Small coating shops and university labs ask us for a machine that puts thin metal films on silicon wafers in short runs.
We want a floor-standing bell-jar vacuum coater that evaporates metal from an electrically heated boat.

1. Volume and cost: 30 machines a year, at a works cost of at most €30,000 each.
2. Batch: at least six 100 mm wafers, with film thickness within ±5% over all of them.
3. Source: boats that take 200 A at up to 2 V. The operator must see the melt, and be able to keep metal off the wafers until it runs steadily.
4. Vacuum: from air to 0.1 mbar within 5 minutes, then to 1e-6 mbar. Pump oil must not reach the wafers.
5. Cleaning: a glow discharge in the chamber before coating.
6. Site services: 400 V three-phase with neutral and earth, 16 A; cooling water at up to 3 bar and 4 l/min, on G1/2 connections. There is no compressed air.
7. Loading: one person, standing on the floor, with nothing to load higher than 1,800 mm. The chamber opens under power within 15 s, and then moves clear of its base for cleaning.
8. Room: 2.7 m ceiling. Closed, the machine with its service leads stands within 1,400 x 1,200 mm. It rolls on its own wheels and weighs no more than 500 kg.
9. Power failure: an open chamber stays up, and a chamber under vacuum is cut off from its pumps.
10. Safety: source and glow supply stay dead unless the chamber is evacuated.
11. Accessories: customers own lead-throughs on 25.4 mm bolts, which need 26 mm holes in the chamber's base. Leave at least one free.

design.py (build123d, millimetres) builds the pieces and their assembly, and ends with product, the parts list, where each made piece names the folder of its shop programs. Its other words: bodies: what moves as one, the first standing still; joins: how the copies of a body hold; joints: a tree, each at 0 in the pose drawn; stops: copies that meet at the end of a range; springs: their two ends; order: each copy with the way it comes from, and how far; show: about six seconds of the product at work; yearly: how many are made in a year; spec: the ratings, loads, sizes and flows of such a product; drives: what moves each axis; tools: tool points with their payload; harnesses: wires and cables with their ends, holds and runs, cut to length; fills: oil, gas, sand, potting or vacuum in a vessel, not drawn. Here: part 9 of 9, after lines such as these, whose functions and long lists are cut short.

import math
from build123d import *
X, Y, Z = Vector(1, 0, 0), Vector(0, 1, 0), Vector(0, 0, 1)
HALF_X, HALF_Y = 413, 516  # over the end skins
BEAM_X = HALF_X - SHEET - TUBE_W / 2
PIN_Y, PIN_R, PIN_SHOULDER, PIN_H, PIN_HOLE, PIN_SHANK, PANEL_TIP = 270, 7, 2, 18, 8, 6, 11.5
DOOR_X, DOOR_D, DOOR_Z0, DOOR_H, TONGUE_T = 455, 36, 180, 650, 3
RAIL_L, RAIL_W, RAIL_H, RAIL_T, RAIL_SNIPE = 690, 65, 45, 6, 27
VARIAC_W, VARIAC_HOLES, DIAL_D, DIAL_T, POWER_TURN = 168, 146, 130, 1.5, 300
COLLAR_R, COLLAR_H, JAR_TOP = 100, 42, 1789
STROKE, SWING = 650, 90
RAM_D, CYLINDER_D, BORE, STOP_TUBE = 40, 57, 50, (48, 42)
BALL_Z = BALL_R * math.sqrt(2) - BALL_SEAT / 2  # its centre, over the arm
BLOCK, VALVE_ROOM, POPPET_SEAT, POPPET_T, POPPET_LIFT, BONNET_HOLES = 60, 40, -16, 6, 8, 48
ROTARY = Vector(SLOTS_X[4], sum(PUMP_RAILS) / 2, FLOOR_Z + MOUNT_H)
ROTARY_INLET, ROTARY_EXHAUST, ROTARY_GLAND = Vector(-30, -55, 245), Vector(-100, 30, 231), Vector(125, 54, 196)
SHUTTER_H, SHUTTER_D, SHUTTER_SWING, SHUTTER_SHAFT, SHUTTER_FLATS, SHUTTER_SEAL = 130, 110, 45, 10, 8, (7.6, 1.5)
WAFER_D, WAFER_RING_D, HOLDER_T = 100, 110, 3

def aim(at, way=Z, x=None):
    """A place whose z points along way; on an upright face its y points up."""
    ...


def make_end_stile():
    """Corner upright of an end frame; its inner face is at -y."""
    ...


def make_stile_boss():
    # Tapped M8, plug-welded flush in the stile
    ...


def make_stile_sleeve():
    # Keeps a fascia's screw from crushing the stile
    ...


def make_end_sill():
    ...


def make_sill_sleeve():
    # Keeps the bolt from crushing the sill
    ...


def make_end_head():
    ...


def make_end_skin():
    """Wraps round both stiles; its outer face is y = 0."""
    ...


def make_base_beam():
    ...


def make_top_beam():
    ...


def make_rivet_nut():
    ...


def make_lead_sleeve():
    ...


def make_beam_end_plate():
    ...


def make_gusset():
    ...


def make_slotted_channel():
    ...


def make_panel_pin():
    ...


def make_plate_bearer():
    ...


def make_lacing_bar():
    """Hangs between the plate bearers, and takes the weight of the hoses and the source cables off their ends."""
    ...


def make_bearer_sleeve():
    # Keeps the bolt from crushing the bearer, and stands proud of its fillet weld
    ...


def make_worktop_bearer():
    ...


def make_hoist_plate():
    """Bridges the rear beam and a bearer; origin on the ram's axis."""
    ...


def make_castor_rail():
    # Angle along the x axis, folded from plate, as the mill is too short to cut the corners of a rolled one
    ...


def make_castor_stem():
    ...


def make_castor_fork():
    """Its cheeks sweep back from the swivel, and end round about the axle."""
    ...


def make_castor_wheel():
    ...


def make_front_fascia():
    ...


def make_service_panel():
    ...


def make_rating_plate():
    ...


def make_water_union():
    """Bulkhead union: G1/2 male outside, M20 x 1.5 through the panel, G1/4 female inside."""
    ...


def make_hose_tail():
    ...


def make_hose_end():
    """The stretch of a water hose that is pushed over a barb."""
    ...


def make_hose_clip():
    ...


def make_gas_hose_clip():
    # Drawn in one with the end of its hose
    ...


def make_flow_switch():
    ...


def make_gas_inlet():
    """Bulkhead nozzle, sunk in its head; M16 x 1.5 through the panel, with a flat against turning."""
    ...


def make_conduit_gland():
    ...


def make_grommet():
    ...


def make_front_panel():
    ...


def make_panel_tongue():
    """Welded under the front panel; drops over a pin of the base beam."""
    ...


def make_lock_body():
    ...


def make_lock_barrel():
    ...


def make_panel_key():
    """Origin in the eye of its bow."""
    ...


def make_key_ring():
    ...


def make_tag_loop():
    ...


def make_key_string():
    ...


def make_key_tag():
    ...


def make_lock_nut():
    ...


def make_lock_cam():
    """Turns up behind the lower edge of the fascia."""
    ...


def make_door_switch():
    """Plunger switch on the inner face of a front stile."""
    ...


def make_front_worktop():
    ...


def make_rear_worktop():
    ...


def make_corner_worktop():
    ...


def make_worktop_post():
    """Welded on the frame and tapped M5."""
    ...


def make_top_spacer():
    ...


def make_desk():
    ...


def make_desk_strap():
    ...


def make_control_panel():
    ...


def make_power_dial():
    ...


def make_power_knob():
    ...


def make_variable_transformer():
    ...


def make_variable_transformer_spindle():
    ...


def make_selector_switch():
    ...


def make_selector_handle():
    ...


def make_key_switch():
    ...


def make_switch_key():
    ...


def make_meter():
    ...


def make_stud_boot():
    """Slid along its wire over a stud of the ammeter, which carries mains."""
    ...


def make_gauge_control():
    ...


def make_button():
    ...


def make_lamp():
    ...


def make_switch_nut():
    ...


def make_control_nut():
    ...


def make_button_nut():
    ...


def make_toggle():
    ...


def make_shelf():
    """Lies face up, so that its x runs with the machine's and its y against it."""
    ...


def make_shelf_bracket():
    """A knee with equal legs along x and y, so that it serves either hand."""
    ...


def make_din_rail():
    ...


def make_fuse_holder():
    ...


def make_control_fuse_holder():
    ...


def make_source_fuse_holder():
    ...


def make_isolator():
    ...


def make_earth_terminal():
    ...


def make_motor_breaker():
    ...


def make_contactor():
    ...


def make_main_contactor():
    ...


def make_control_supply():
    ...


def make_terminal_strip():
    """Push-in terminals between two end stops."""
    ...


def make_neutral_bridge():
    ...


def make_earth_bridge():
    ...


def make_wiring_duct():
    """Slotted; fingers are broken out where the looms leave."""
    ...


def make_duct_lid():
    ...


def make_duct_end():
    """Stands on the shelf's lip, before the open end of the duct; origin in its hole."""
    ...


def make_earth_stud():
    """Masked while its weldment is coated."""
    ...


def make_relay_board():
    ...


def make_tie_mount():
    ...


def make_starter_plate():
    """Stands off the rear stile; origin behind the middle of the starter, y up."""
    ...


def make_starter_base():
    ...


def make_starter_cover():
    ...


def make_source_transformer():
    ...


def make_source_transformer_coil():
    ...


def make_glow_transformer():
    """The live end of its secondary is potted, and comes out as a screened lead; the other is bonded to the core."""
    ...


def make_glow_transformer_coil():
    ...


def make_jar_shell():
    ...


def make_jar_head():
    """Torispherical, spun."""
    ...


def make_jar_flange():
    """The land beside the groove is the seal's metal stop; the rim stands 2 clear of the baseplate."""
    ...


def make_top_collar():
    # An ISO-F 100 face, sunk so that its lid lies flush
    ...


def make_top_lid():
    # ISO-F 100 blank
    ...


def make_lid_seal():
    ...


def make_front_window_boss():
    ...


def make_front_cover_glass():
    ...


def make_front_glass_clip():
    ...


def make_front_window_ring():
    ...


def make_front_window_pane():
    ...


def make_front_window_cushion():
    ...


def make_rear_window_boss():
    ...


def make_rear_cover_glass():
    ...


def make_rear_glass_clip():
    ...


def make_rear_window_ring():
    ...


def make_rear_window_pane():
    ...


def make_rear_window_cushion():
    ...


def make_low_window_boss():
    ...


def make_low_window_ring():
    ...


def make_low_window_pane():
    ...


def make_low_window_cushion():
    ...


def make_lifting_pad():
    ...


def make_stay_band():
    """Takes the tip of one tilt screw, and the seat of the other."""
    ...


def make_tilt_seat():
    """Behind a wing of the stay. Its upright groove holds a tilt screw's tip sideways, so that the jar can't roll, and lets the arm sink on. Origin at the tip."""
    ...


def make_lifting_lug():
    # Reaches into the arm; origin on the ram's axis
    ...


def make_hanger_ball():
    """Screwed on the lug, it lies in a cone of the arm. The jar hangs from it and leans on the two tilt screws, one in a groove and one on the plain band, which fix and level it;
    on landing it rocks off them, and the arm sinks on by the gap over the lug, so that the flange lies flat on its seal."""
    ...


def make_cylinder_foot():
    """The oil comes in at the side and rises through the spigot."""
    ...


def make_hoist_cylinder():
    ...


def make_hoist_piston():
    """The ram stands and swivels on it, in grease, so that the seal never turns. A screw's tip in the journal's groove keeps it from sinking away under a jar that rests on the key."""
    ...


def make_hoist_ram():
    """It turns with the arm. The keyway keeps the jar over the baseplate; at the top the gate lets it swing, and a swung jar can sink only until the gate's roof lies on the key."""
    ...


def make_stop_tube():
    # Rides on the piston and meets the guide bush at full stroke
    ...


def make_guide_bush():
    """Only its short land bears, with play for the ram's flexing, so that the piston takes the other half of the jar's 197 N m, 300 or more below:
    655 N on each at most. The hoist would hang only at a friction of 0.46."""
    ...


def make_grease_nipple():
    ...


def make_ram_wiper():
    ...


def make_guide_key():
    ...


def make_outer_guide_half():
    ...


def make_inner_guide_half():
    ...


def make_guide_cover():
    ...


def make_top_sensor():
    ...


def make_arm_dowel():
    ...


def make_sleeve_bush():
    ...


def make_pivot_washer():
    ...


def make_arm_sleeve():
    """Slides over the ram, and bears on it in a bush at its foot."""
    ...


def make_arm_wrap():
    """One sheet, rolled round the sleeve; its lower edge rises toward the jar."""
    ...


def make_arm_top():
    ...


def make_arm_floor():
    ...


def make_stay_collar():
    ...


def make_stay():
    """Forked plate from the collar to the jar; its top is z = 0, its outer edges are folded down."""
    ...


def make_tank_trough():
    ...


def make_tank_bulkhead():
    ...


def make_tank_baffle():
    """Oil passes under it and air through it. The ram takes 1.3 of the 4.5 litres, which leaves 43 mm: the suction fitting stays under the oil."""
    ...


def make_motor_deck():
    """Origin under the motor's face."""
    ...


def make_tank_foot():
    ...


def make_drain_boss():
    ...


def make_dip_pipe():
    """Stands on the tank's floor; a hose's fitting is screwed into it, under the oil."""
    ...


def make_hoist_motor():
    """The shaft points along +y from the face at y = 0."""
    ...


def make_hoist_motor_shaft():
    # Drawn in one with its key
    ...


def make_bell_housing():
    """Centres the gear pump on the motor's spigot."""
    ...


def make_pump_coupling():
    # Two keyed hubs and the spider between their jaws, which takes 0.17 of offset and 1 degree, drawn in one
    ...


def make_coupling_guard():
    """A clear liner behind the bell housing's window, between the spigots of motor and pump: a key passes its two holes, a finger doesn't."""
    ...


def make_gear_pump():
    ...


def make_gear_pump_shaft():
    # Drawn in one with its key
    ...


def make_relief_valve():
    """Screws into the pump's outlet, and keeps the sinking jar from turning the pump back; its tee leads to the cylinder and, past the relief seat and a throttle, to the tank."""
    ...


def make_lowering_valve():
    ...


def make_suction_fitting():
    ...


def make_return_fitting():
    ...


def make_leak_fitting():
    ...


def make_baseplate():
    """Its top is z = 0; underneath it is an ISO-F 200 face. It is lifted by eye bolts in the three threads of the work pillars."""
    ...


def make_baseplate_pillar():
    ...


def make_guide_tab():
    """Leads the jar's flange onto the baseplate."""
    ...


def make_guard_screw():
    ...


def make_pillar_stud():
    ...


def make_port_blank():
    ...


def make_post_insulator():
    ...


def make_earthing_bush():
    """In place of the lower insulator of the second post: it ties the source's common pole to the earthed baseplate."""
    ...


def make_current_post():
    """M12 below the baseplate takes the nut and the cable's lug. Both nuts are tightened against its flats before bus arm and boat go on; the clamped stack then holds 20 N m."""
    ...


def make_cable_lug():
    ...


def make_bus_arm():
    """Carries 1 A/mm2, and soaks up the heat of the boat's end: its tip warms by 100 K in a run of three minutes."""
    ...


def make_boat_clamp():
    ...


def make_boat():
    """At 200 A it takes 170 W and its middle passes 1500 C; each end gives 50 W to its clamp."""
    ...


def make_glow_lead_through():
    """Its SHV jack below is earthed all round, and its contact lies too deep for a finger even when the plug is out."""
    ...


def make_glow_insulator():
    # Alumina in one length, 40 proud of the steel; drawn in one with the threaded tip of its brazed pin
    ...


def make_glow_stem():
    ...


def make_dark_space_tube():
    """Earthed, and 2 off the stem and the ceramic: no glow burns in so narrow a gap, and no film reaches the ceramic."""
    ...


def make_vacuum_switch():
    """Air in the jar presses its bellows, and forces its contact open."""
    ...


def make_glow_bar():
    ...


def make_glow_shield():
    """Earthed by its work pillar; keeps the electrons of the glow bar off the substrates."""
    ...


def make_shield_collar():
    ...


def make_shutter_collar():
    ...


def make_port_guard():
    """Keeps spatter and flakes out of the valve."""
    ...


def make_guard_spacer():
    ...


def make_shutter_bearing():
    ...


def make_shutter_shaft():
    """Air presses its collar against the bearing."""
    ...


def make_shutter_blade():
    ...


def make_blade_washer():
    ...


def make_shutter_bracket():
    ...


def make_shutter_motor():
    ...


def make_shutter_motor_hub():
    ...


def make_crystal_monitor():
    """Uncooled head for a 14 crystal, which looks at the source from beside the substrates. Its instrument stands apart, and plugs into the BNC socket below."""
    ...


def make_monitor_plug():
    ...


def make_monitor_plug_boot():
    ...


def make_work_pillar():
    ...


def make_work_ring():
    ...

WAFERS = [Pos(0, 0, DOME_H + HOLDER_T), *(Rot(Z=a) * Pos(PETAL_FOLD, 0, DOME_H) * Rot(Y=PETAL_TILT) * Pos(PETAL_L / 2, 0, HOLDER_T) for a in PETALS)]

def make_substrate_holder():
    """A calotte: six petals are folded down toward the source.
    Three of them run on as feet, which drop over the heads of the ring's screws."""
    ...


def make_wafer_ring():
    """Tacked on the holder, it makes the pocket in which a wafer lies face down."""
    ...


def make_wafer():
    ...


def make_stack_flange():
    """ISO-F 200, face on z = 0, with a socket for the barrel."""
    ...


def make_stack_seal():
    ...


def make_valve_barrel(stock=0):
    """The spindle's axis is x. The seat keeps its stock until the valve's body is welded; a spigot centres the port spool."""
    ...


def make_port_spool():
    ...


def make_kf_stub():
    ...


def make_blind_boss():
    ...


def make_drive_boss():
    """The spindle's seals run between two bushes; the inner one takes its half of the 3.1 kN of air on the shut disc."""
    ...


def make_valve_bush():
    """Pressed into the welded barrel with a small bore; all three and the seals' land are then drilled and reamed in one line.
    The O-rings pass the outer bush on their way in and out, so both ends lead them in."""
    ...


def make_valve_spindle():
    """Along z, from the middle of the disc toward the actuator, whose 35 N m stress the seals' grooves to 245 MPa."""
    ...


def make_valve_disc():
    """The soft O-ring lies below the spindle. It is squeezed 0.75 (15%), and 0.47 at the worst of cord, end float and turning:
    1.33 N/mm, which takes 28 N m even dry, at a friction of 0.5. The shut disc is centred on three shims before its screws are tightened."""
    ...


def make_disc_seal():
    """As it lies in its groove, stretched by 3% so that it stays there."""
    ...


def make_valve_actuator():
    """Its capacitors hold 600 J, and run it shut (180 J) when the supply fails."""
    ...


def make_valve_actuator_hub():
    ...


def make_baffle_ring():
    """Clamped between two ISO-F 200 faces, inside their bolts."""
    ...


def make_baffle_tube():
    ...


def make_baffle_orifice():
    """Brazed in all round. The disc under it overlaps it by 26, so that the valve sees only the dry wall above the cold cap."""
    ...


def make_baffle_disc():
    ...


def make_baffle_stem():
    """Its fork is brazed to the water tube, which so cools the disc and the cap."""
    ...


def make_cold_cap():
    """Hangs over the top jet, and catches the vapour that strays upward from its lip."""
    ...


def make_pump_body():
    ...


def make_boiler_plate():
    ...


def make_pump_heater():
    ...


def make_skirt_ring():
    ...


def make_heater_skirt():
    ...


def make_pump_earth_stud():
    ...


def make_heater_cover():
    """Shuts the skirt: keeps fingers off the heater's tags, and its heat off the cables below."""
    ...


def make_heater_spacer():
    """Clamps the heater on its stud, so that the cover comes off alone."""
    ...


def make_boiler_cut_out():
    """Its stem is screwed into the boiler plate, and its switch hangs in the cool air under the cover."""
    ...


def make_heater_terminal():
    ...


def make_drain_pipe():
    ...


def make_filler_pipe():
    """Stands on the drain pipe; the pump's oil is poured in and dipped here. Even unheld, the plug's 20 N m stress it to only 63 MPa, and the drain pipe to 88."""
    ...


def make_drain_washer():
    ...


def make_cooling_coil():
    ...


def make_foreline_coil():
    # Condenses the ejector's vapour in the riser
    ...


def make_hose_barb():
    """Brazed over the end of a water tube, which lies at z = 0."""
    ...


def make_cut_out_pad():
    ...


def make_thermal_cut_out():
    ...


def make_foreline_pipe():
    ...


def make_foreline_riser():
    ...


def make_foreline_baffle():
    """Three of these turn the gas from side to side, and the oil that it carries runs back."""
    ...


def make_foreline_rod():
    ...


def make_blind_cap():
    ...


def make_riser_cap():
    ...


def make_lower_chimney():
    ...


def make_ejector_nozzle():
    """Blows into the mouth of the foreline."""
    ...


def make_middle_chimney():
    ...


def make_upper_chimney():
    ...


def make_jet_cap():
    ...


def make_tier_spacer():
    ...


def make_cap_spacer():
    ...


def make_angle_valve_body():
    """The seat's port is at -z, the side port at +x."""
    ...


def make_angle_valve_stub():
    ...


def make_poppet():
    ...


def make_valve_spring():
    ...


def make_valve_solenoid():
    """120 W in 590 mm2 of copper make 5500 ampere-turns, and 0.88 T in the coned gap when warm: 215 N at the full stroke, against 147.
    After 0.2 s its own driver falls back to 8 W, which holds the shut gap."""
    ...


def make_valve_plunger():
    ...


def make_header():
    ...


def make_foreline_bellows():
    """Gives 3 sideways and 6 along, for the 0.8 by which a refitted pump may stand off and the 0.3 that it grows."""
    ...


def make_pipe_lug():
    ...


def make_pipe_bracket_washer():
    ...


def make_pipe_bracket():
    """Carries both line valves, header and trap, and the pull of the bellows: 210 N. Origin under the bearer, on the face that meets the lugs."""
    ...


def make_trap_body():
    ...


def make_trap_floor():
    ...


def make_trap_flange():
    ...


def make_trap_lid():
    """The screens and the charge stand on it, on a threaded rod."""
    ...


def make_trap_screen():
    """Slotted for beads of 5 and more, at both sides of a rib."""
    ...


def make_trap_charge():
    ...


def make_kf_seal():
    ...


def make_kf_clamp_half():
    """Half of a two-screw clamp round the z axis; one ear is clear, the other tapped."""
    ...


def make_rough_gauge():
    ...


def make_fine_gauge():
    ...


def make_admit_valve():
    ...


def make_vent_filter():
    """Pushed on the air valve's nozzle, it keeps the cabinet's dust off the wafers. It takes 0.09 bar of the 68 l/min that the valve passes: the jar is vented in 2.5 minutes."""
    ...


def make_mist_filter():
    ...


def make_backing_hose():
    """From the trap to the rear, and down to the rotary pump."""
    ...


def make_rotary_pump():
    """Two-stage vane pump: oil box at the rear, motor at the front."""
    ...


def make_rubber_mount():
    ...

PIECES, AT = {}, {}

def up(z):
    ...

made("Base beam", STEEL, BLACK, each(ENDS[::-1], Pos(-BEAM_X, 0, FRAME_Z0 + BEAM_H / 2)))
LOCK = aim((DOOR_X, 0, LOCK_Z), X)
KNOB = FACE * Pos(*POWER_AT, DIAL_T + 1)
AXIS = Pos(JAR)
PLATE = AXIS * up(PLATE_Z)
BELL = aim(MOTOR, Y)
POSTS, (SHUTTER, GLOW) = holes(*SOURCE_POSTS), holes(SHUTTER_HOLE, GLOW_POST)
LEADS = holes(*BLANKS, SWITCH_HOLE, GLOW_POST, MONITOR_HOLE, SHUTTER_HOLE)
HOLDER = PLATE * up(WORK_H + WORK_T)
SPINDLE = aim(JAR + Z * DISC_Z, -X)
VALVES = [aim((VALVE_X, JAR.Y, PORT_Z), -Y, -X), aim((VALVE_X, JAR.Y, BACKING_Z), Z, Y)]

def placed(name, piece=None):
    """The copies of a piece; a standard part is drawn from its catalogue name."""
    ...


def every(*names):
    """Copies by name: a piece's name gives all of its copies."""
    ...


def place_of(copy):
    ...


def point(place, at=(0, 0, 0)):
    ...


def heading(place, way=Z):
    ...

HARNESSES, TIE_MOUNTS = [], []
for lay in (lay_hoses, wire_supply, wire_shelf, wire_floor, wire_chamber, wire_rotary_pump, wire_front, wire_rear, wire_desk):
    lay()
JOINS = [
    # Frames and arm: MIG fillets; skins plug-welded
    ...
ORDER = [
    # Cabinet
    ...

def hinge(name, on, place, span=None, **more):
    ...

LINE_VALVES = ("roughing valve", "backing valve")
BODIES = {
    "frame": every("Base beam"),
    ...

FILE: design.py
JOINTS = [
    {**hinge("hoist", "frame", AT["Hoist piston"][0], [0, STROKE]), "type": "slide", "moves": "piston"},
    {**hinge("swing", "piston", AT["Hoist ram"][0], [-SWING, 0], after={"hoist": STROKE}, holds_by="hand"), "moves": "ram"},
    # The ball's turn is the jar's rocking off its tilt screws
    {**hinge("hanger", "ram", AT["Hanger ball"][0] * aim(Z * BALL_Z, Y), {"tilt": [-1, 1], "lean": [-1, 1], "turn": [-1, 0]}, after={"hoist": STROKE}, slack=True),
     "type": "ball", "moves": "jar"},
    hinge("oil pump", "frame", BELL),
    hinge("high-vacuum valve", "frame", SPINDLE, [0, 90]),
    *[{**hinge(name, "frame", place, [0, POPPET_LIFT]), "type": "slide"} for name, place in zip(LINE_VALVES, VALVES)],
    hinge("shutter", "frame", SHUTTER, [-SHUTTER_SWING, 0]),
    # Unlocked, the panel tips out on its two pins, and is then lifted off
    hinge("front panel", "frame", aim((BEAM_X + PIN_R, PIN_Y, DOOR_Z0 - TONGUE_T), Y), [0, PANEL_TIP], lifts_off=True, after={"lock": 90},
          holds_by=["Lock cam-1", "Front fascia-1"]),
    hinge("lock", "front panel", LOCK, [0, 90], holds_by=["Lock body-1", "Lock barrel-1"]),
    hinge("power knob", "frame", KNOB, [-POWER_TURN, 0], holds_by=["Variable transformer-1", "Variable transformer spindle-1"]),
    hinge("selector", "frame", AT["Selector switch"][0], [-270, 0], holds_by=["Selector switch-1", "Selector handle-1"]),
    hinge("key", "frame", AT["Key switch"][0], [-90, 0], holds_by=["Key switch-1", "Switch key-1"]),
    *[hinge(f"castor {k + 1}", "frame", place) for k, place in enumerate(AT["Castor stem"])],
    *[hinge(f"wheel {k + 1}", f"castor {k + 1}", place) for k, place in enumerate(AT["Castor wheel"])],
]
STOPS = [
    {"joint": "hoist", "at": 0, "between": ["Jar flange-1", "Baseplate-1"]},
    {"joint": "hoist", "at": STROKE, "between": ["Stop tube-1", "Guide bush-1"]},
    {"joint": "front panel", "at": 0, "between": ["Front panel-1", "Panel buffer-1"]},
    {"joint": "front panel", "at": PANEL_TIP, "between": ["Panel tongue-1", "Base beam-2"]},
    *[{"joint": "swing", "at": at, "between": ["Hoist ram-1", "Guide key-1"]} for at in (-SWING, 0)],
    *[{"joint": name, "at": at, "between": [f"{a}-{k + 1}", f"{b}-{k + 1}"]} for k, name in enumerate(LINE_VALVES)
      for at, a, b in ((0, "Poppet", "Angle valve body"), (POPPET_LIFT, "Valve plunger", "Valve solenoid"))],
]
# Of the gear pump's 8.5 l/min the throttle returns 2: the jar rises in 12 s, and sinks through the same throttle in 47 s, at a friction of 0.15
RELIEF_BAR, OIL_FLOW = 8, 8.5 - 2
PISTON_AREA = math.pi * BORE ** 2 / 4
DRIVES = [
    {"joint": "hoist", "by": ["Hoist cylinder-1", "Hoist piston-1"], "rated": round(0.085 * RELIEF_BAR * PISTON_AREA), "peak": round(0.1 * RELIEF_BAR * PISTON_AREA),
     "speed": round(OIL_FLOW * 1e6 / 60 / PISTON_AREA), "brake": True},  # the lowering valve holds it without power
    {"joint": "oil pump", "by": ["Hoist motor-1", "Hoist motor shaft-1"], "rated": 1.7, "peak": 3.7, "speed": 8400, "brake": False},
    {"joint": "high-vacuum valve", "by": ["Valve actuator-1", "Valve actuator hub-1"], "rated": 35, "peak": 38, "speed": 10, "brake": True},
    *[{"joint": name, "by": [f"Valve solenoid-{k + 1}", f"Valve plunger-{k + 1}"], "rated": 200, "peak": 215, "speed": 100, "brake": False} for k, name in enumerate(LINE_VALVES)],
    {"joint": "shutter", "by": ["Shutter motor-1", "Shutter motor hub-1"], "rated": 0.6, "peak": 1.2, "speed": 90, "brake": False},
]
SHOW = [
    {"move": {"hoist": STROKE, "oil pump": 1440}, "seconds": 1.6},
    {"move": {"swing": -60, "shutter": -SHUTTER_SWING}, "seconds": 0.8},
    {"move": {"swing": 0, "shutter": 0}, "seconds": 0.8},
    {"move": {"hoist": 0}, "seconds": 1.4},
    {"move": {"selector": -90, "roughing valve": POPPET_LIFT}, "seconds": 0.4},
    {"move": {"selector": -180, "roughing valve": 0, "backing valve": POPPET_LIFT}, "seconds": 0.4},
    {"move": {"selector": -270, "high-vacuum valve": 90}, "seconds": 0.6},
    {"move": {"power knob": -180, "shutter": -SHUTTER_SWING}, "seconds": 0.6},
]

if __name__ == "__main__":
    assembly = Compound(children=[
        *placed("Base beam", make_base_beam()),  # Base beam
        *placed("Top beam", make_top_beam()),  # Top beam
        *placed("Beam end plate", make_beam_end_plate()),  # Beam end plate
        *placed("Gusset", make_gusset()),  # Gusset
        *placed("Slotted channel", make_slotted_channel()),  # Slotted channel
        *placed("Panel pin", make_panel_pin()),  # Panel pin
        *placed("Plate bearer", make_plate_bearer()),  # Plate bearer
        *placed("Bearer sleeve", make_bearer_sleeve()),  # Bearer sleeve
        *placed("Worktop bearer", make_worktop_bearer()),  # Worktop bearer
        *placed("Hoist plate", make_hoist_plate()),  # Hoist plate
        *placed("Lead sleeve", make_lead_sleeve()),  # Lead sleeve
        *placed("End stile", make_end_stile()),  # End stile
        *placed("Stile boss", make_stile_boss()),  # Stile boss
        *placed("Stile sleeve", make_stile_sleeve()),  # Stile sleeve
        *placed("End sill", make_end_sill()),  # End sill
        *placed("Sill sleeve", make_sill_sleeve()),  # Sill sleeve
        *placed("End head", make_end_head()),  # End head
        *placed("End skin", make_end_skin()),  # End skin
        *placed("Frame screw"),  # Frame screw
        *placed("Castor rail", make_castor_rail()),  # Castor rail
        *placed("Rail washer"),  # Rail washer
        *placed("Rail bolt"),  # Rail bolt
        *placed("Rail nut"),  # Rail nut
        *placed("Castor stem", make_castor_stem()),  # Castor stem
        *placed("Castor fork", make_castor_fork()),  # Castor fork
        *placed("Castor wheel", make_castor_wheel()),  # Castor wheel
        *placed("Castor nut"),  # Castor nut
        *placed("Service panel", make_service_panel()),  # Service panel
        *placed("Front fascia", make_front_fascia()),  # Front fascia
        *placed("Fascia nut"),  # Fascia nut
        *placed("Fascia screw"),  # Fascia screw
        *placed("Ledge nut"),  # Ledge nut
        *placed("Rating plate", make_rating_plate()),  # Rating plate
        *placed("Rating rivet"),  # Rating rivet
        *placed("Water union", make_water_union()),  # Water union
        *placed("Conduit gland", make_conduit_gland()),  # Conduit gland
        *placed("Bulkhead nut"),  # Bulkhead nut
        *placed("Hose tail", make_hose_tail()),  # Hose tail
        *placed("Flow switch", make_flow_switch()),  # Flow switch
        *placed("Gas inlet", make_gas_inlet()),  # Gas inlet
        *placed("Gas inlet washer"),  # Gas inlet washer
        *placed("Gas inlet nut"),  # Gas inlet nut
        *placed("Grommet", make_grommet()),  # Grommet
        *placed("Front panel", make_front_panel()),  # Front panel
        *placed("Panel tongue", make_panel_tongue()),  # Panel tongue
        *placed("Lock body", make_lock_body()),  # Lock body
        *placed("Lock barrel", make_lock_barrel()),  # Lock barrel
        *placed("Lock nut", make_lock_nut()),  # Lock nut
        *placed("Lock cam", make_lock_cam()),  # Lock cam
        *placed("Cam screw"),  # Cam screw
        *placed("Panel buffer"),  # Panel buffer
        *placed("Door switch", make_door_switch()),  # Door switch
        *placed("Door switch screw"),  # Door switch screw
        *placed("Front worktop", make_front_worktop()),  # Front worktop
        *placed("Rear worktop", make_rear_worktop()),  # Rear worktop
        *placed("Corner worktop", make_corner_worktop()),  # Corner worktop
        *placed("Worktop pad"),  # Worktop pad
        *placed("Worktop post", make_worktop_post()),  # Worktop post
        *placed("Top spacer", make_top_spacer()),  # Top spacer
        *placed("Worktop screw"),  # Worktop screw
        *placed("Desk", make_desk()),  # Desk
        *placed("Desk strap", make_desk_strap()),  # Desk strap
        *placed("Desk screw"),  # Desk screw
        *placed("Control panel", make_control_panel()),  # Control panel
        *placed("Panel screw"),  # Panel screw
        *placed("Variable transformer", make_variable_transformer()),  # Variable transformer
        *placed("Variable transformer spindle", make_variable_transformer_spindle()),  # Variable transformer spindle
        *placed("Variable transformer screw"),  # Variable transformer screw
        *placed("Power dial", make_power_dial()),  # Power dial
        *placed("Power knob", make_power_knob()),  # Power knob
        *placed("Knob screw"),  # Knob screw
        *placed("Selector switch", make_selector_switch()),  # Selector switch
        *placed("Selector handle", make_selector_handle()),  # Selector handle
        *placed("Key switch", make_key_switch()),  # Key switch
        *placed("Switch key", make_switch_key()),  # Switch key
        *placed("Rough gauge meter", make_meter()),  # Rough gauge meter
        *placed("Fine gauge meter", make_meter()),  # Fine gauge meter
        *placed("Ammeter", make_meter()),  # Ammeter
        *placed("Meter nut"),  # Meter nut
        *placed("Stud boot", make_stud_boot()),  # Stud boot
        *placed("Gauge control", make_gauge_control()),  # Gauge control
        *placed("Start button", make_button()),  # Start button
        *placed("Stop button", make_button()),  # Stop button
        *placed("Hoist button", make_button()),  # Hoist button
        *placed("Lamp", make_lamp()),  # Lamp
        *placed("Toggle", make_toggle()),  # Toggle
        *placed("Switch nut", make_switch_nut()),  # Switch nut
        *placed("Control nut", make_control_nut()),  # Control nut
        *placed("Button nut", make_button_nut()),  # Button nut
        *placed("Jar flange", make_jar_flange()),  # Jar flange
        *placed("Jar shell", make_jar_shell()),  # Jar shell
        *placed("Jar head", make_jar_head()),  # Jar head
        *placed("Top collar", make_top_collar()),  # Top collar
        *placed("Lid seal", make_lid_seal()),  # Lid seal
        *placed("Top lid", make_top_lid()),  # Top lid
        *placed("Lid screw"),  # Lid screw
        *placed("Jar seal"),  # Jar seal
        *placed("Front window boss", make_front_window_boss()),  # Front window boss
        *placed("Front window seal"),  # Front window seal
        *placed("Front window pane", make_front_window_pane()),  # Front window pane
        *placed("Front window cushion", make_front_window_cushion()),  # Front window cushion
        *placed("Front window ring", make_front_window_ring()),  # Front window ring
        *placed("Front window screw"),  # Front window screw
        *placed("Rear window boss", make_rear_window_boss()),  # Rear window boss
        *placed("Rear window seal"),  # Rear window seal
        *placed("Rear window pane", make_rear_window_pane()),  # Rear window pane
        *placed("Rear window cushion", make_rear_window_cushion()),  # Rear window cushion
        *placed("Rear window ring", make_rear_window_ring()),  # Rear window ring
        *placed("Rear window screw"),  # Rear window screw
        *placed("Low window boss", make_low_window_boss()),  # Low window boss
        *placed("Low window seal"),  # Low window seal
        *placed("Low window pane", make_low_window_pane()),  # Low window pane
        *placed("Low window cushion", make_low_window_cushion()),  # Low window cushion
        *placed("Low window ring", make_low_window_ring()),  # Low window ring
        *placed("Low window screw"),  # Low window screw
        *placed("Front cover glass", make_front_cover_glass()),  # Front cover glass
        *placed("Front glass clip", make_front_glass_clip()),  # Front glass clip
        *placed("Rear cover glass", make_rear_cover_glass()),  # Rear cover glass
        *placed("Rear glass clip", make_rear_glass_clip()),  # Rear glass clip
        *placed("Lifting pad", make_lifting_pad()),  # Lifting pad
        *placed("Stay band", make_stay_band()),  # Stay band
        *placed("Tilt seat", make_tilt_seat()),  # Tilt seat
        *placed("Lifting lug", make_lifting_lug()),  # Lifting lug
        *placed("Hanger ball", make_hanger_ball()),  # Hanger ball
        *placed("Arm sleeve", make_arm_sleeve()),  # Arm sleeve
        *placed("Sleeve bush", make_sleeve_bush()),  # Sleeve bush
        *placed("Arm wrap", make_arm_wrap()),  # Arm wrap
        *placed("Arm top", make_arm_top()),  # Arm top
        *placed("Arm floor", make_arm_floor()),  # Arm floor
        *placed("Lug screw"),  # Lug screw
        *placed("Stay collar", make_stay_collar()),  # Stay collar
        *placed("Stay", make_stay()),  # Stay
        *placed("Collar screw"),  # Collar screw
        *placed("Tilt nut"),  # Tilt nut
        *placed("Tilt screw"),  # Tilt screw
        *placed("Key ring", make_key_ring()),  # Key ring
        *placed("Tag loop", make_tag_loop()),  # Tag loop
        *placed("Key tag", make_key_tag()),  # Key tag
        *placed("Key string", make_key_string()),  # Key string
        *placed("Panel key", make_panel_key()),  # Panel key
        *placed("Hoist piston", make_hoist_piston()),  # Hoist piston
        *placed("Piston seal"),  # Piston seal
        *placed("Keeper screw"),  # Keeper screw
        *placed("Hoist ram", make_hoist_ram()),  # Hoist ram
        *placed("Stop tube", make_stop_tube()),  # Stop tube
        *placed("Arm dowel", make_arm_dowel()),  # Arm dowel
        *placed("Pivot washer", make_pivot_washer()),  # Pivot washer
        *placed("Pivot screw"),  # Pivot screw
        *placed("Cylinder foot", make_cylinder_foot()),  # Cylinder foot
        *placed("Foot seal"),  # Foot seal
        *placed("Hoist cylinder", make_hoist_cylinder()),  # Hoist cylinder
        *placed("Lowering valve", make_lowering_valve()),  # Lowering valve
        *placed("Leak fitting", make_leak_fitting()),  # Leak fitting
        *placed("Guide bush", make_guide_bush()),  # Guide bush
        *placed("Grease nipple", make_grease_nipple()),  # Grease nipple
        *placed("Ram wiper", make_ram_wiper()),  # Ram wiper
        *placed("Guide key", make_guide_key()),  # Guide key
        *placed("Key dowel"),  # Key dowel
        *placed("Outer guide half", make_outer_guide_half()),  # Outer guide half
        *placed("Inner guide half", make_inner_guide_half()),  # Inner guide half
        *placed("Guide clamp screw"),  # Guide clamp screw
        *placed("Guide foot screw"),  # Guide foot screw
        *placed("Top sensor", make_top_sensor()),  # Top sensor
        *placed("Guide cover", make_guide_cover()),  # Guide cover
        *placed("Cover screw"),  # Cover screw
        *placed("Tank trough", make_tank_trough()),  # Tank trough
        *placed("Tank bulkhead", make_tank_bulkhead()),  # Tank bulkhead
        *placed("Tank baffle", make_tank_baffle()),  # Tank baffle
        *placed("Motor deck", make_motor_deck()),  # Motor deck
        *placed("Tank foot", make_tank_foot()),  # Tank foot
        *placed("Drain boss", make_drain_boss()),  # Drain boss
        *placed("Dip pipe", make_dip_pipe()),  # Dip pipe
        *placed("Foot washer"),  # Foot washer
        *placed("Foot bolt"),  # Foot bolt
        *placed("Hoist motor", make_hoist_motor()),  # Hoist motor
        *placed("Hoist motor shaft", make_hoist_motor_shaft()),  # Hoist motor shaft
        *placed("Motor bolt"),  # Motor bolt
        *placed("Bell housing", make_bell_housing()),  # Bell housing
        *placed("Bell screw"),  # Bell screw
        *placed("Pump coupling", make_pump_coupling()),  # Pump coupling
        *placed("Coupling guard", make_coupling_guard()),  # Coupling guard
        *placed("Coupling screw"),  # Coupling screw
        *placed("Gear pump", make_gear_pump()),  # Gear pump
        *placed("Gear pump shaft", make_gear_pump_shaft()),  # Gear pump shaft
        *placed("Gear pump screw"),  # Gear pump screw
        *placed("Relief valve", make_relief_valve()),  # Relief valve
        *placed("Suction fitting", make_suction_fitting()),  # Suction fitting
        *placed("Return fitting", make_return_fitting()),  # Return fitting
        *placed("Baseplate", make_baseplate()),  # Baseplate
        *placed("Baseplate pillar", make_baseplate_pillar()),  # Baseplate pillar
        *placed("Pillar washer"),  # Pillar washer
        *placed("Pillar bolt"),  # Pillar bolt
        *placed("Guide tab", make_guide_tab()),  # Guide tab
        *placed("Tab screw"),  # Tab screw
        *placed("Lead-through seal"),  # Lead-through seal
        *placed("Port blank", make_port_blank()),  # Port blank
        *placed("Crystal monitor", make_crystal_monitor()),  # Crystal monitor
        *placed("Vacuum switch", make_vacuum_switch()),  # Vacuum switch
        *placed("Glow lead-through", make_glow_lead_through()),  # Glow lead-through
        *placed("Glow insulator", make_glow_insulator()),  # Glow insulator
        *placed("Monitor plug", make_monitor_plug()),  # Monitor plug
        *placed("Monitor plug boot", make_monitor_plug_boot()),  # Monitor plug boot
        *placed("Lead-through nut"),  # Lead-through nut
        *placed("Post insulator", make_post_insulator()),  # Post insulator
        *placed("Earthing bush", make_earthing_bush()),  # Earthing bush
        *placed("Post seal"),  # Post seal
        *placed("Current post", make_current_post()),  # Current post
        *placed("Post washer"),  # Post washer
        *placed("Post nut"),  # Post nut
        *placed("Lug nut"),  # Lug nut
        *placed("Bus arm", make_bus_arm()),  # Bus arm
        *placed("Bus screw"),  # Bus screw
        *placed("Boat", make_boat()),  # Boat
        *placed("Boat clamp", make_boat_clamp()),  # Boat clamp
        *placed("Boat screw"),  # Boat screw
        *placed("Glow stem", make_glow_stem()),  # Glow stem
        *placed("Dark-space tube", make_dark_space_tube()),  # Dark-space tube
        *placed("Glow bar", make_glow_bar()),  # Glow bar
        *placed("Glow screw"),  # Glow screw
        *placed("Guard spacer", make_guard_spacer()),  # Guard spacer
        *placed("Port guard", make_port_guard()),  # Port guard
        *placed("Guard screw", make_guard_screw()),  # Guard screw
        *placed("Shutter bearing", make_shutter_bearing()),  # Shutter bearing
        *placed("Shutter shaft", make_shutter_shaft()),  # Shutter shaft
        *placed("Shutter seal"),  # Shutter seal
        *placed("Shutter collar", make_shutter_collar()),  # Shutter collar
        *placed("Shutter collar screw"),  # Shutter collar screw
        *placed("Shield collar", make_shield_collar()),  # Shield collar
        *placed("Shield collar screw"),  # Shield collar screw
        *placed("Glow shield", make_glow_shield()),  # Glow shield
        *placed("Shutter blade", make_shutter_blade()),  # Shutter blade
        *placed("Blade washer", make_blade_washer()),  # Blade washer
        *placed("Blade screw"),  # Blade screw
        *placed("Shutter bracket", make_shutter_bracket()),  # Shutter bracket
        *placed("Shutter motor", make_shutter_motor()),  # Shutter motor
        *placed("Shutter motor hub", make_shutter_motor_hub()),  # Shutter motor hub
        *placed("Shutter motor screw"),  # Shutter motor screw
        *placed("Work pillar", make_work_pillar()),  # Work pillar
        *placed("Pillar stud", make_pillar_stud()),  # Pillar stud
        *placed("Work ring", make_work_ring()),  # Work ring
        *placed("Work ring screw"),  # Work ring screw
        *placed("Substrate holder", make_substrate_holder()),  # Substrate holder
        *placed("Wafer ring", make_wafer_ring()),  # Wafer ring
        *placed("Wafer", make_wafer()),  # Wafer
        *placed("Valve barrel", make_valve_barrel()),  # Valve barrel
        *placed("Port spool", make_port_spool()),  # Port spool
        *placed("Stack flange", make_stack_flange()),  # Stack flange
        *placed("KF stub", make_kf_stub()),  # KF stub
        *placed("Blind boss", make_blind_boss()),  # Blind boss
        *placed("Drive boss", make_drive_boss()),  # Drive boss
        *placed("Valve bush", make_valve_bush()),  # Valve bush
        *placed("Valve spindle", make_valve_spindle()),  # Valve spindle
        *placed("Spindle seal"),  # Spindle seal
        *placed("Valve disc", make_valve_disc()),  # Valve disc
        *placed("Disc seal", make_disc_seal()),  # Disc seal
        *placed("Disc screw"),  # Disc screw
        *placed("Valve actuator", make_valve_actuator()),  # Valve actuator
        *placed("Valve actuator hub", make_valve_actuator_hub()),  # Valve actuator hub
        *placed("Actuator screw"),  # Actuator screw
        *placed("Stack seal", make_stack_seal()),  # Stack seal
        *placed("Valve screw"),  # Valve screw
        *placed("Stack screw"),  # Stack screw
        *placed("Stack nut"),  # Stack nut
        *placed("Baffle ring", make_baffle_ring()),  # Baffle ring
        *placed("Baffle tube", make_baffle_tube()),  # Baffle tube
        *placed("Baffle orifice", make_baffle_orifice()),  # Baffle orifice
        *placed("Baffle stem", make_baffle_stem()),  # Baffle stem
        *placed("Baffle disc", make_baffle_disc()),  # Baffle disc
        *placed("Cold cap", make_cold_cap()),  # Cold cap
        *placed("Pump body", make_pump_body()),  # Pump body
        *placed("Boiler plate", make_boiler_plate()),  # Boiler plate
        *placed("Cooling coil", make_cooling_coil()),  # Cooling coil
        *placed("Foreline coil", make_foreline_coil()),  # Foreline coil
        *placed("Hose barb", make_hose_barb()),  # Hose barb
        *placed("Skirt ring", make_skirt_ring()),  # Skirt ring
        *placed("Heater skirt", make_heater_skirt()),  # Heater skirt
        *placed("Pump heater", make_pump_heater()),  # Pump heater
        *placed("Heater stud"),  # Heater stud
        *placed("Heater spacer", make_heater_spacer()),  # Heater spacer
        *placed("Heater cover", make_heater_cover()),  # Heater cover
        *placed("Heater screw"),  # Heater screw
        *placed("Pump earth stud", make_pump_earth_stud()),  # Pump earth stud
        *placed("Pump earth nut"),  # Pump earth nut
        *placed("Heater terminal", make_heater_terminal()),  # Heater terminal
        *placed("Terminal screw"),  # Terminal screw
        *placed("Skirt nut"),  # Skirt nut
        *placed("Drain pipe", make_drain_pipe()),  # Drain pipe
        *placed("Filler pipe", make_filler_pipe()),  # Filler pipe
        *placed("Drain washer", make_drain_washer()),  # Drain washer
        *placed("Drain plug"),  # Drain plug
        *placed("Cut-out pad", make_cut_out_pad()),  # Cut-out pad
        *placed("Thermal cut-out", make_thermal_cut_out()),  # Thermal cut-out
        *placed("Boiler cut-out", make_boiler_cut_out()),  # Boiler cut-out
        *placed("Foreline pipe", make_foreline_pipe()),  # Foreline pipe
        *placed("Foreline riser", make_foreline_riser()),  # Foreline riser
        *placed("Foreline rod", make_foreline_rod()),  # Foreline rod
        *placed("Foreline baffle", make_foreline_baffle()),  # Foreline baffle
        *placed("Riser cap", make_riser_cap()),  # Riser cap
        *placed("Blind cap", make_blind_cap()),  # Blind cap
        *placed("Lower chimney", make_lower_chimney()),  # Lower chimney
        *placed("Ejector nozzle", make_ejector_nozzle()),  # Ejector nozzle
        *placed("Middle chimney", make_middle_chimney()),  # Middle chimney
        *placed("Upper chimney", make_upper_chimney()),  # Upper chimney
        *placed("Jet cap", make_jet_cap()),  # Jet cap
        *placed("Tier spacer", make_tier_spacer()),  # Tier spacer
        *placed("Cap spacer", make_cap_spacer()),  # Cap spacer
        *placed("Tie rod"),  # Tie rod
        *placed("Jet nut"),  # Jet nut
        *placed("Hose clip", make_hose_clip()),  # Hose clip
        *placed("Hose end", make_hose_end()),  # Hose end
        *placed("Angle valve body", make_angle_valve_body()),  # Angle valve body
        *placed("Angle valve stub", make_angle_valve_stub()),  # Angle valve stub
        *placed("Poppet", make_poppet()),  # Poppet
        *placed("Poppet seal"),  # Poppet seal
        *placed("Valve spring", make_valve_spring()),  # Valve spring
        *placed("Bonnet seal"),  # Bonnet seal
        *placed("Valve solenoid", make_valve_solenoid()),  # Valve solenoid
        *placed("Valve plunger", make_valve_plunger()),  # Valve plunger
        *placed("Bonnet screw"),  # Bonnet screw
        *placed("Header", make_header()),  # Header
        *placed("Foreline bellows", make_foreline_bellows()),  # Foreline bellows
        *placed("Pipe lug", make_pipe_lug()),  # Pipe lug
        *placed("Pipe bracket", make_pipe_bracket()),  # Pipe bracket
        *placed("Pipe bracket washer", make_pipe_bracket_washer()),  # Pipe bracket washer
        *placed("Pipe bracket screw"),  # Pipe bracket screw
        *placed("Trap body", make_trap_body()),  # Trap body
        *placed("Trap floor", make_trap_floor()),  # Trap floor
        *placed("Trap flange", make_trap_flange()),  # Trap flange
        *placed("Trap seal"),  # Trap seal
        *placed("Trap lid", make_trap_lid()),  # Trap lid
        *placed("Trap screw"),  # Trap screw
        *placed("Trap rod"),  # Trap rod
        *placed("Trap screen", make_trap_screen()),  # Trap screen
        *placed("Trap nut"),  # Trap nut
        *placed("Trap charge", make_trap_charge()),  # Trap charge
        *placed("Rough gauge", make_rough_gauge()),  # Rough gauge
        *placed("Fine gauge", make_fine_gauge()),  # Fine gauge
        *placed("Admit valve", make_admit_valve()),  # Admit valve
        *placed("Vent filter", make_vent_filter()),  # Vent filter
        *placed("Gas hose clip", make_gas_hose_clip()),  # Gas hose clip
        *placed("Backing hose", make_backing_hose()),  # Backing hose
        *placed("Rotary pump", make_rotary_pump()),  # Rotary pump
        *placed("Mist filter", make_mist_filter()),  # Mist filter
        *placed("Rubber mount", make_rubber_mount()),  # Rubber mount
        *placed("Mount washer"),  # Mount washer
        *placed("Mount bolt"),  # Mount bolt
        *placed("KF seal", make_kf_seal()),  # KF seal
        *placed("KF clamp half", make_kf_clamp_half()),  # KF clamp half
        *placed("KF screw"),  # KF screw
        *placed("Source transformer", make_source_transformer()),  # Source transformer
        *placed("Source transformer coil", make_source_transformer_coil()),  # Source transformer coil
        *placed("Glow transformer", make_glow_transformer()),  # Glow transformer
        *placed("Glow transformer coil", make_glow_transformer_coil()),  # Glow transformer coil
        *placed("Source bolt"),  # Source bolt
        *placed("Cable lug", make_cable_lug()),  # Cable lug
        *placed("Source washer"),  # Source washer
        *placed("Glow bolt"),  # Glow bolt
        *placed("Return screw"),  # Return screw
        *placed("Plate earth screw"),  # Plate earth screw
        *placed("Transformer screw"),  # Transformer screw
        *placed("Channel washer"),  # Channel washer
        *placed("Channel nut"),  # Channel nut
        *placed("Shelf bracket", make_shelf_bracket()),  # Shelf bracket
        *placed("Bracket screw"),  # Bracket screw
        *placed("Shelf", make_shelf()),  # Shelf
        *placed("Shelf nut"),  # Shelf nut
        *placed("Shelf screw"),  # Shelf screw
        *placed("DIN rail", make_din_rail()),  # DIN rail
        *placed("Wiring duct", make_wiring_duct()),  # Wiring duct
        *placed("Duct lid", make_duct_lid()),  # Duct lid
        *placed("Duct end", make_duct_end()),  # Duct end
        *placed("DIN nut"),  # DIN nut
        *placed("DIN screw"),  # DIN screw
        *placed("Fuse holder", make_fuse_holder()),  # Fuse holder
        *placed("Control fuse holder", make_control_fuse_holder()),  # Control fuse holder
        *placed("Source fuse holder", make_source_fuse_holder()),  # Source fuse holder
        *placed("Main contactor", make_main_contactor()),  # Main contactor
        *placed("Earth terminal", make_earth_terminal()),  # Earth terminal
        *placed("Motor breaker", make_motor_breaker()),  # Motor breaker

        *placed("Contactor", make_contactor()),  # Contactor
        *placed("Isolator", make_isolator()),  # Isolator
        *placed("Control supply", make_control_supply()),  # Control supply
        *placed("Terminal strip", make_terminal_strip()),  # Terminal strip
        *placed("Neutral bridge", make_neutral_bridge()),  # Neutral bridge
        *placed("Earth bridge", make_earth_bridge()),  # Earth bridge
        *placed("Board standoff"),  # Board standoff
        *placed("Relay board", make_relay_board()),  # Relay board
        *placed("Board screw"),  # Board screw
        *placed("Earth stud", make_earth_stud()),  # Earth stud
        *placed("Earth nut"),  # Earth nut
        *placed("Starter plate", make_starter_plate()),  # Starter plate
        *placed("Starter plate screw"),  # Starter plate screw
        *placed("Lacing bar", make_lacing_bar()),  # Lacing bar
        *placed("Lacing screw"),  # Lacing screw
        *placed("Rivet nut", make_rivet_nut()),  # Rivet nut
        *placed("Starter base", make_starter_base()),  # Starter base
        *placed("Starter screw"),  # Starter screw
        *placed("Starter cover", make_starter_cover()),  # Starter cover
        *placed("Starter cover screw"),  # Starter cover screw
        *placed("Tie mount", make_tie_mount()),  # Tie mount
    ])

product = {
    "name": "Bell-jar vacuum coater with thermal evaporation source",
    "yearly": 30,
    "pieces": PIECES,
    "bodies": BODIES,
    "joins": JOINS,
    "joints": JOINTS,
    "stops": STOPS,
    "drives": DRIVES,
    "springs": [{"copy": f"Valve spring-{k + 1}", "from": [name, point(VALVES[k] * up(POPPET_SEAT + POPPET_T))], "to": ["frame", point(VALVES[k] * up(BLOCK / 2))]}
                for k, name in enumerate(LINE_VALVES)],
    "tools": [{"on": "Top lid-1", "at": point(AXIS * up(JAR_TOP)), "payload_kg": 20},  # fittings hung in the jar
              {"on": "Substrate holder-1", "at": point(HOLDER * WAFERS[0]), "payload_kg": 2}],
    "fills": [{"in": "Tank trough-1", "of": "mineral oil", "litres": 4.5}, {"in": "Pump body-1", "of": "silicone oil", "litres": 0.6}],
    "harnesses": HARNESSES,
    "order": ORDER,
    "show": SHOW,
    "spec": {
        "grams": 425000,
        "size": [None, 2 * (HALF_Y + RAIL_W), JAR_TOP],
        "volts": 400, "watts": 6000, "mbar": 1e-6, "wafer": WAFER_D, "meets": ["air plasma", "Ar"],
        "hot": {"Pump heater-1": 330, "Boat-1": 1500},  # only the boat's middle is so hot
        "work": [{"drive": "hoist", "by": "fluid", "out": "hoist", "travel": STROKE, "newtons": 200, "rated": DRIVES[0]["rated"]}],
        "loads": [{"in": "Hoist cylinder-1", "bar": RELIEF_BAR}, {"in": "Cooling coil-1", "bar": 3}, {"in": "Baffle tube-1", "bar": 3}],
        # Out of the jar to the rotary pump: by the roughing valve, and through the diffusion pump
        "flows": [{"of": "air", "bar": 1, "in": point(PLATE), "out": list(ROTARY + ROTARY_INLET - Z * 10), "open": way, "shut": dict.fromkeys(way, 0), "bore": 7}
                  for way in ({"roughing valve": POPPET_LIFT}, {"high-vacuum valve": 90, "backing valve": POPPET_LIFT})],
        "vacuum": every("Jar shell", "Jar head", "Jar flange", "Top collar", "Top lid", "Baseplate", "Port spool", "Valve barrel", "Baffle ring", "Pump body", "Boiler plate", "Header"),
        "mates": [["Stack flange-3", "ISO-F200 flange", point(AT["Stack flange"][2]), [0, 0, 1]],
                  ["Stack flange-1", "ISO-F200 flange", point(AT["Stack flange"][0]), [0, 0, 1]],
                  ["Top lid-1", "ISO-F100 flange", point(AT["Top lid"][0]), [0, 0, -1]],
                  *[[copy, "KF25 flange", point(place_of(copy)), list(heading(place_of(copy)))] for copy in ("KF stub-3", "KF stub-9", "Angle valve stub-1")],
                  ["Baseplate-1", "baseplate hole 26", point(LEADS[0]), [0, 0, 1]],
                  ["Port blank-1", "baseplate bolt 25.4", point(LEADS[0]), [0, 0, -1]],
                  ["Wafer ring-1", "wafer pocket 100", point(HOLDER * WAFERS[0]), [0, 0, 1]],
                  ["Water union-1", "G1/2"]],
    },
}
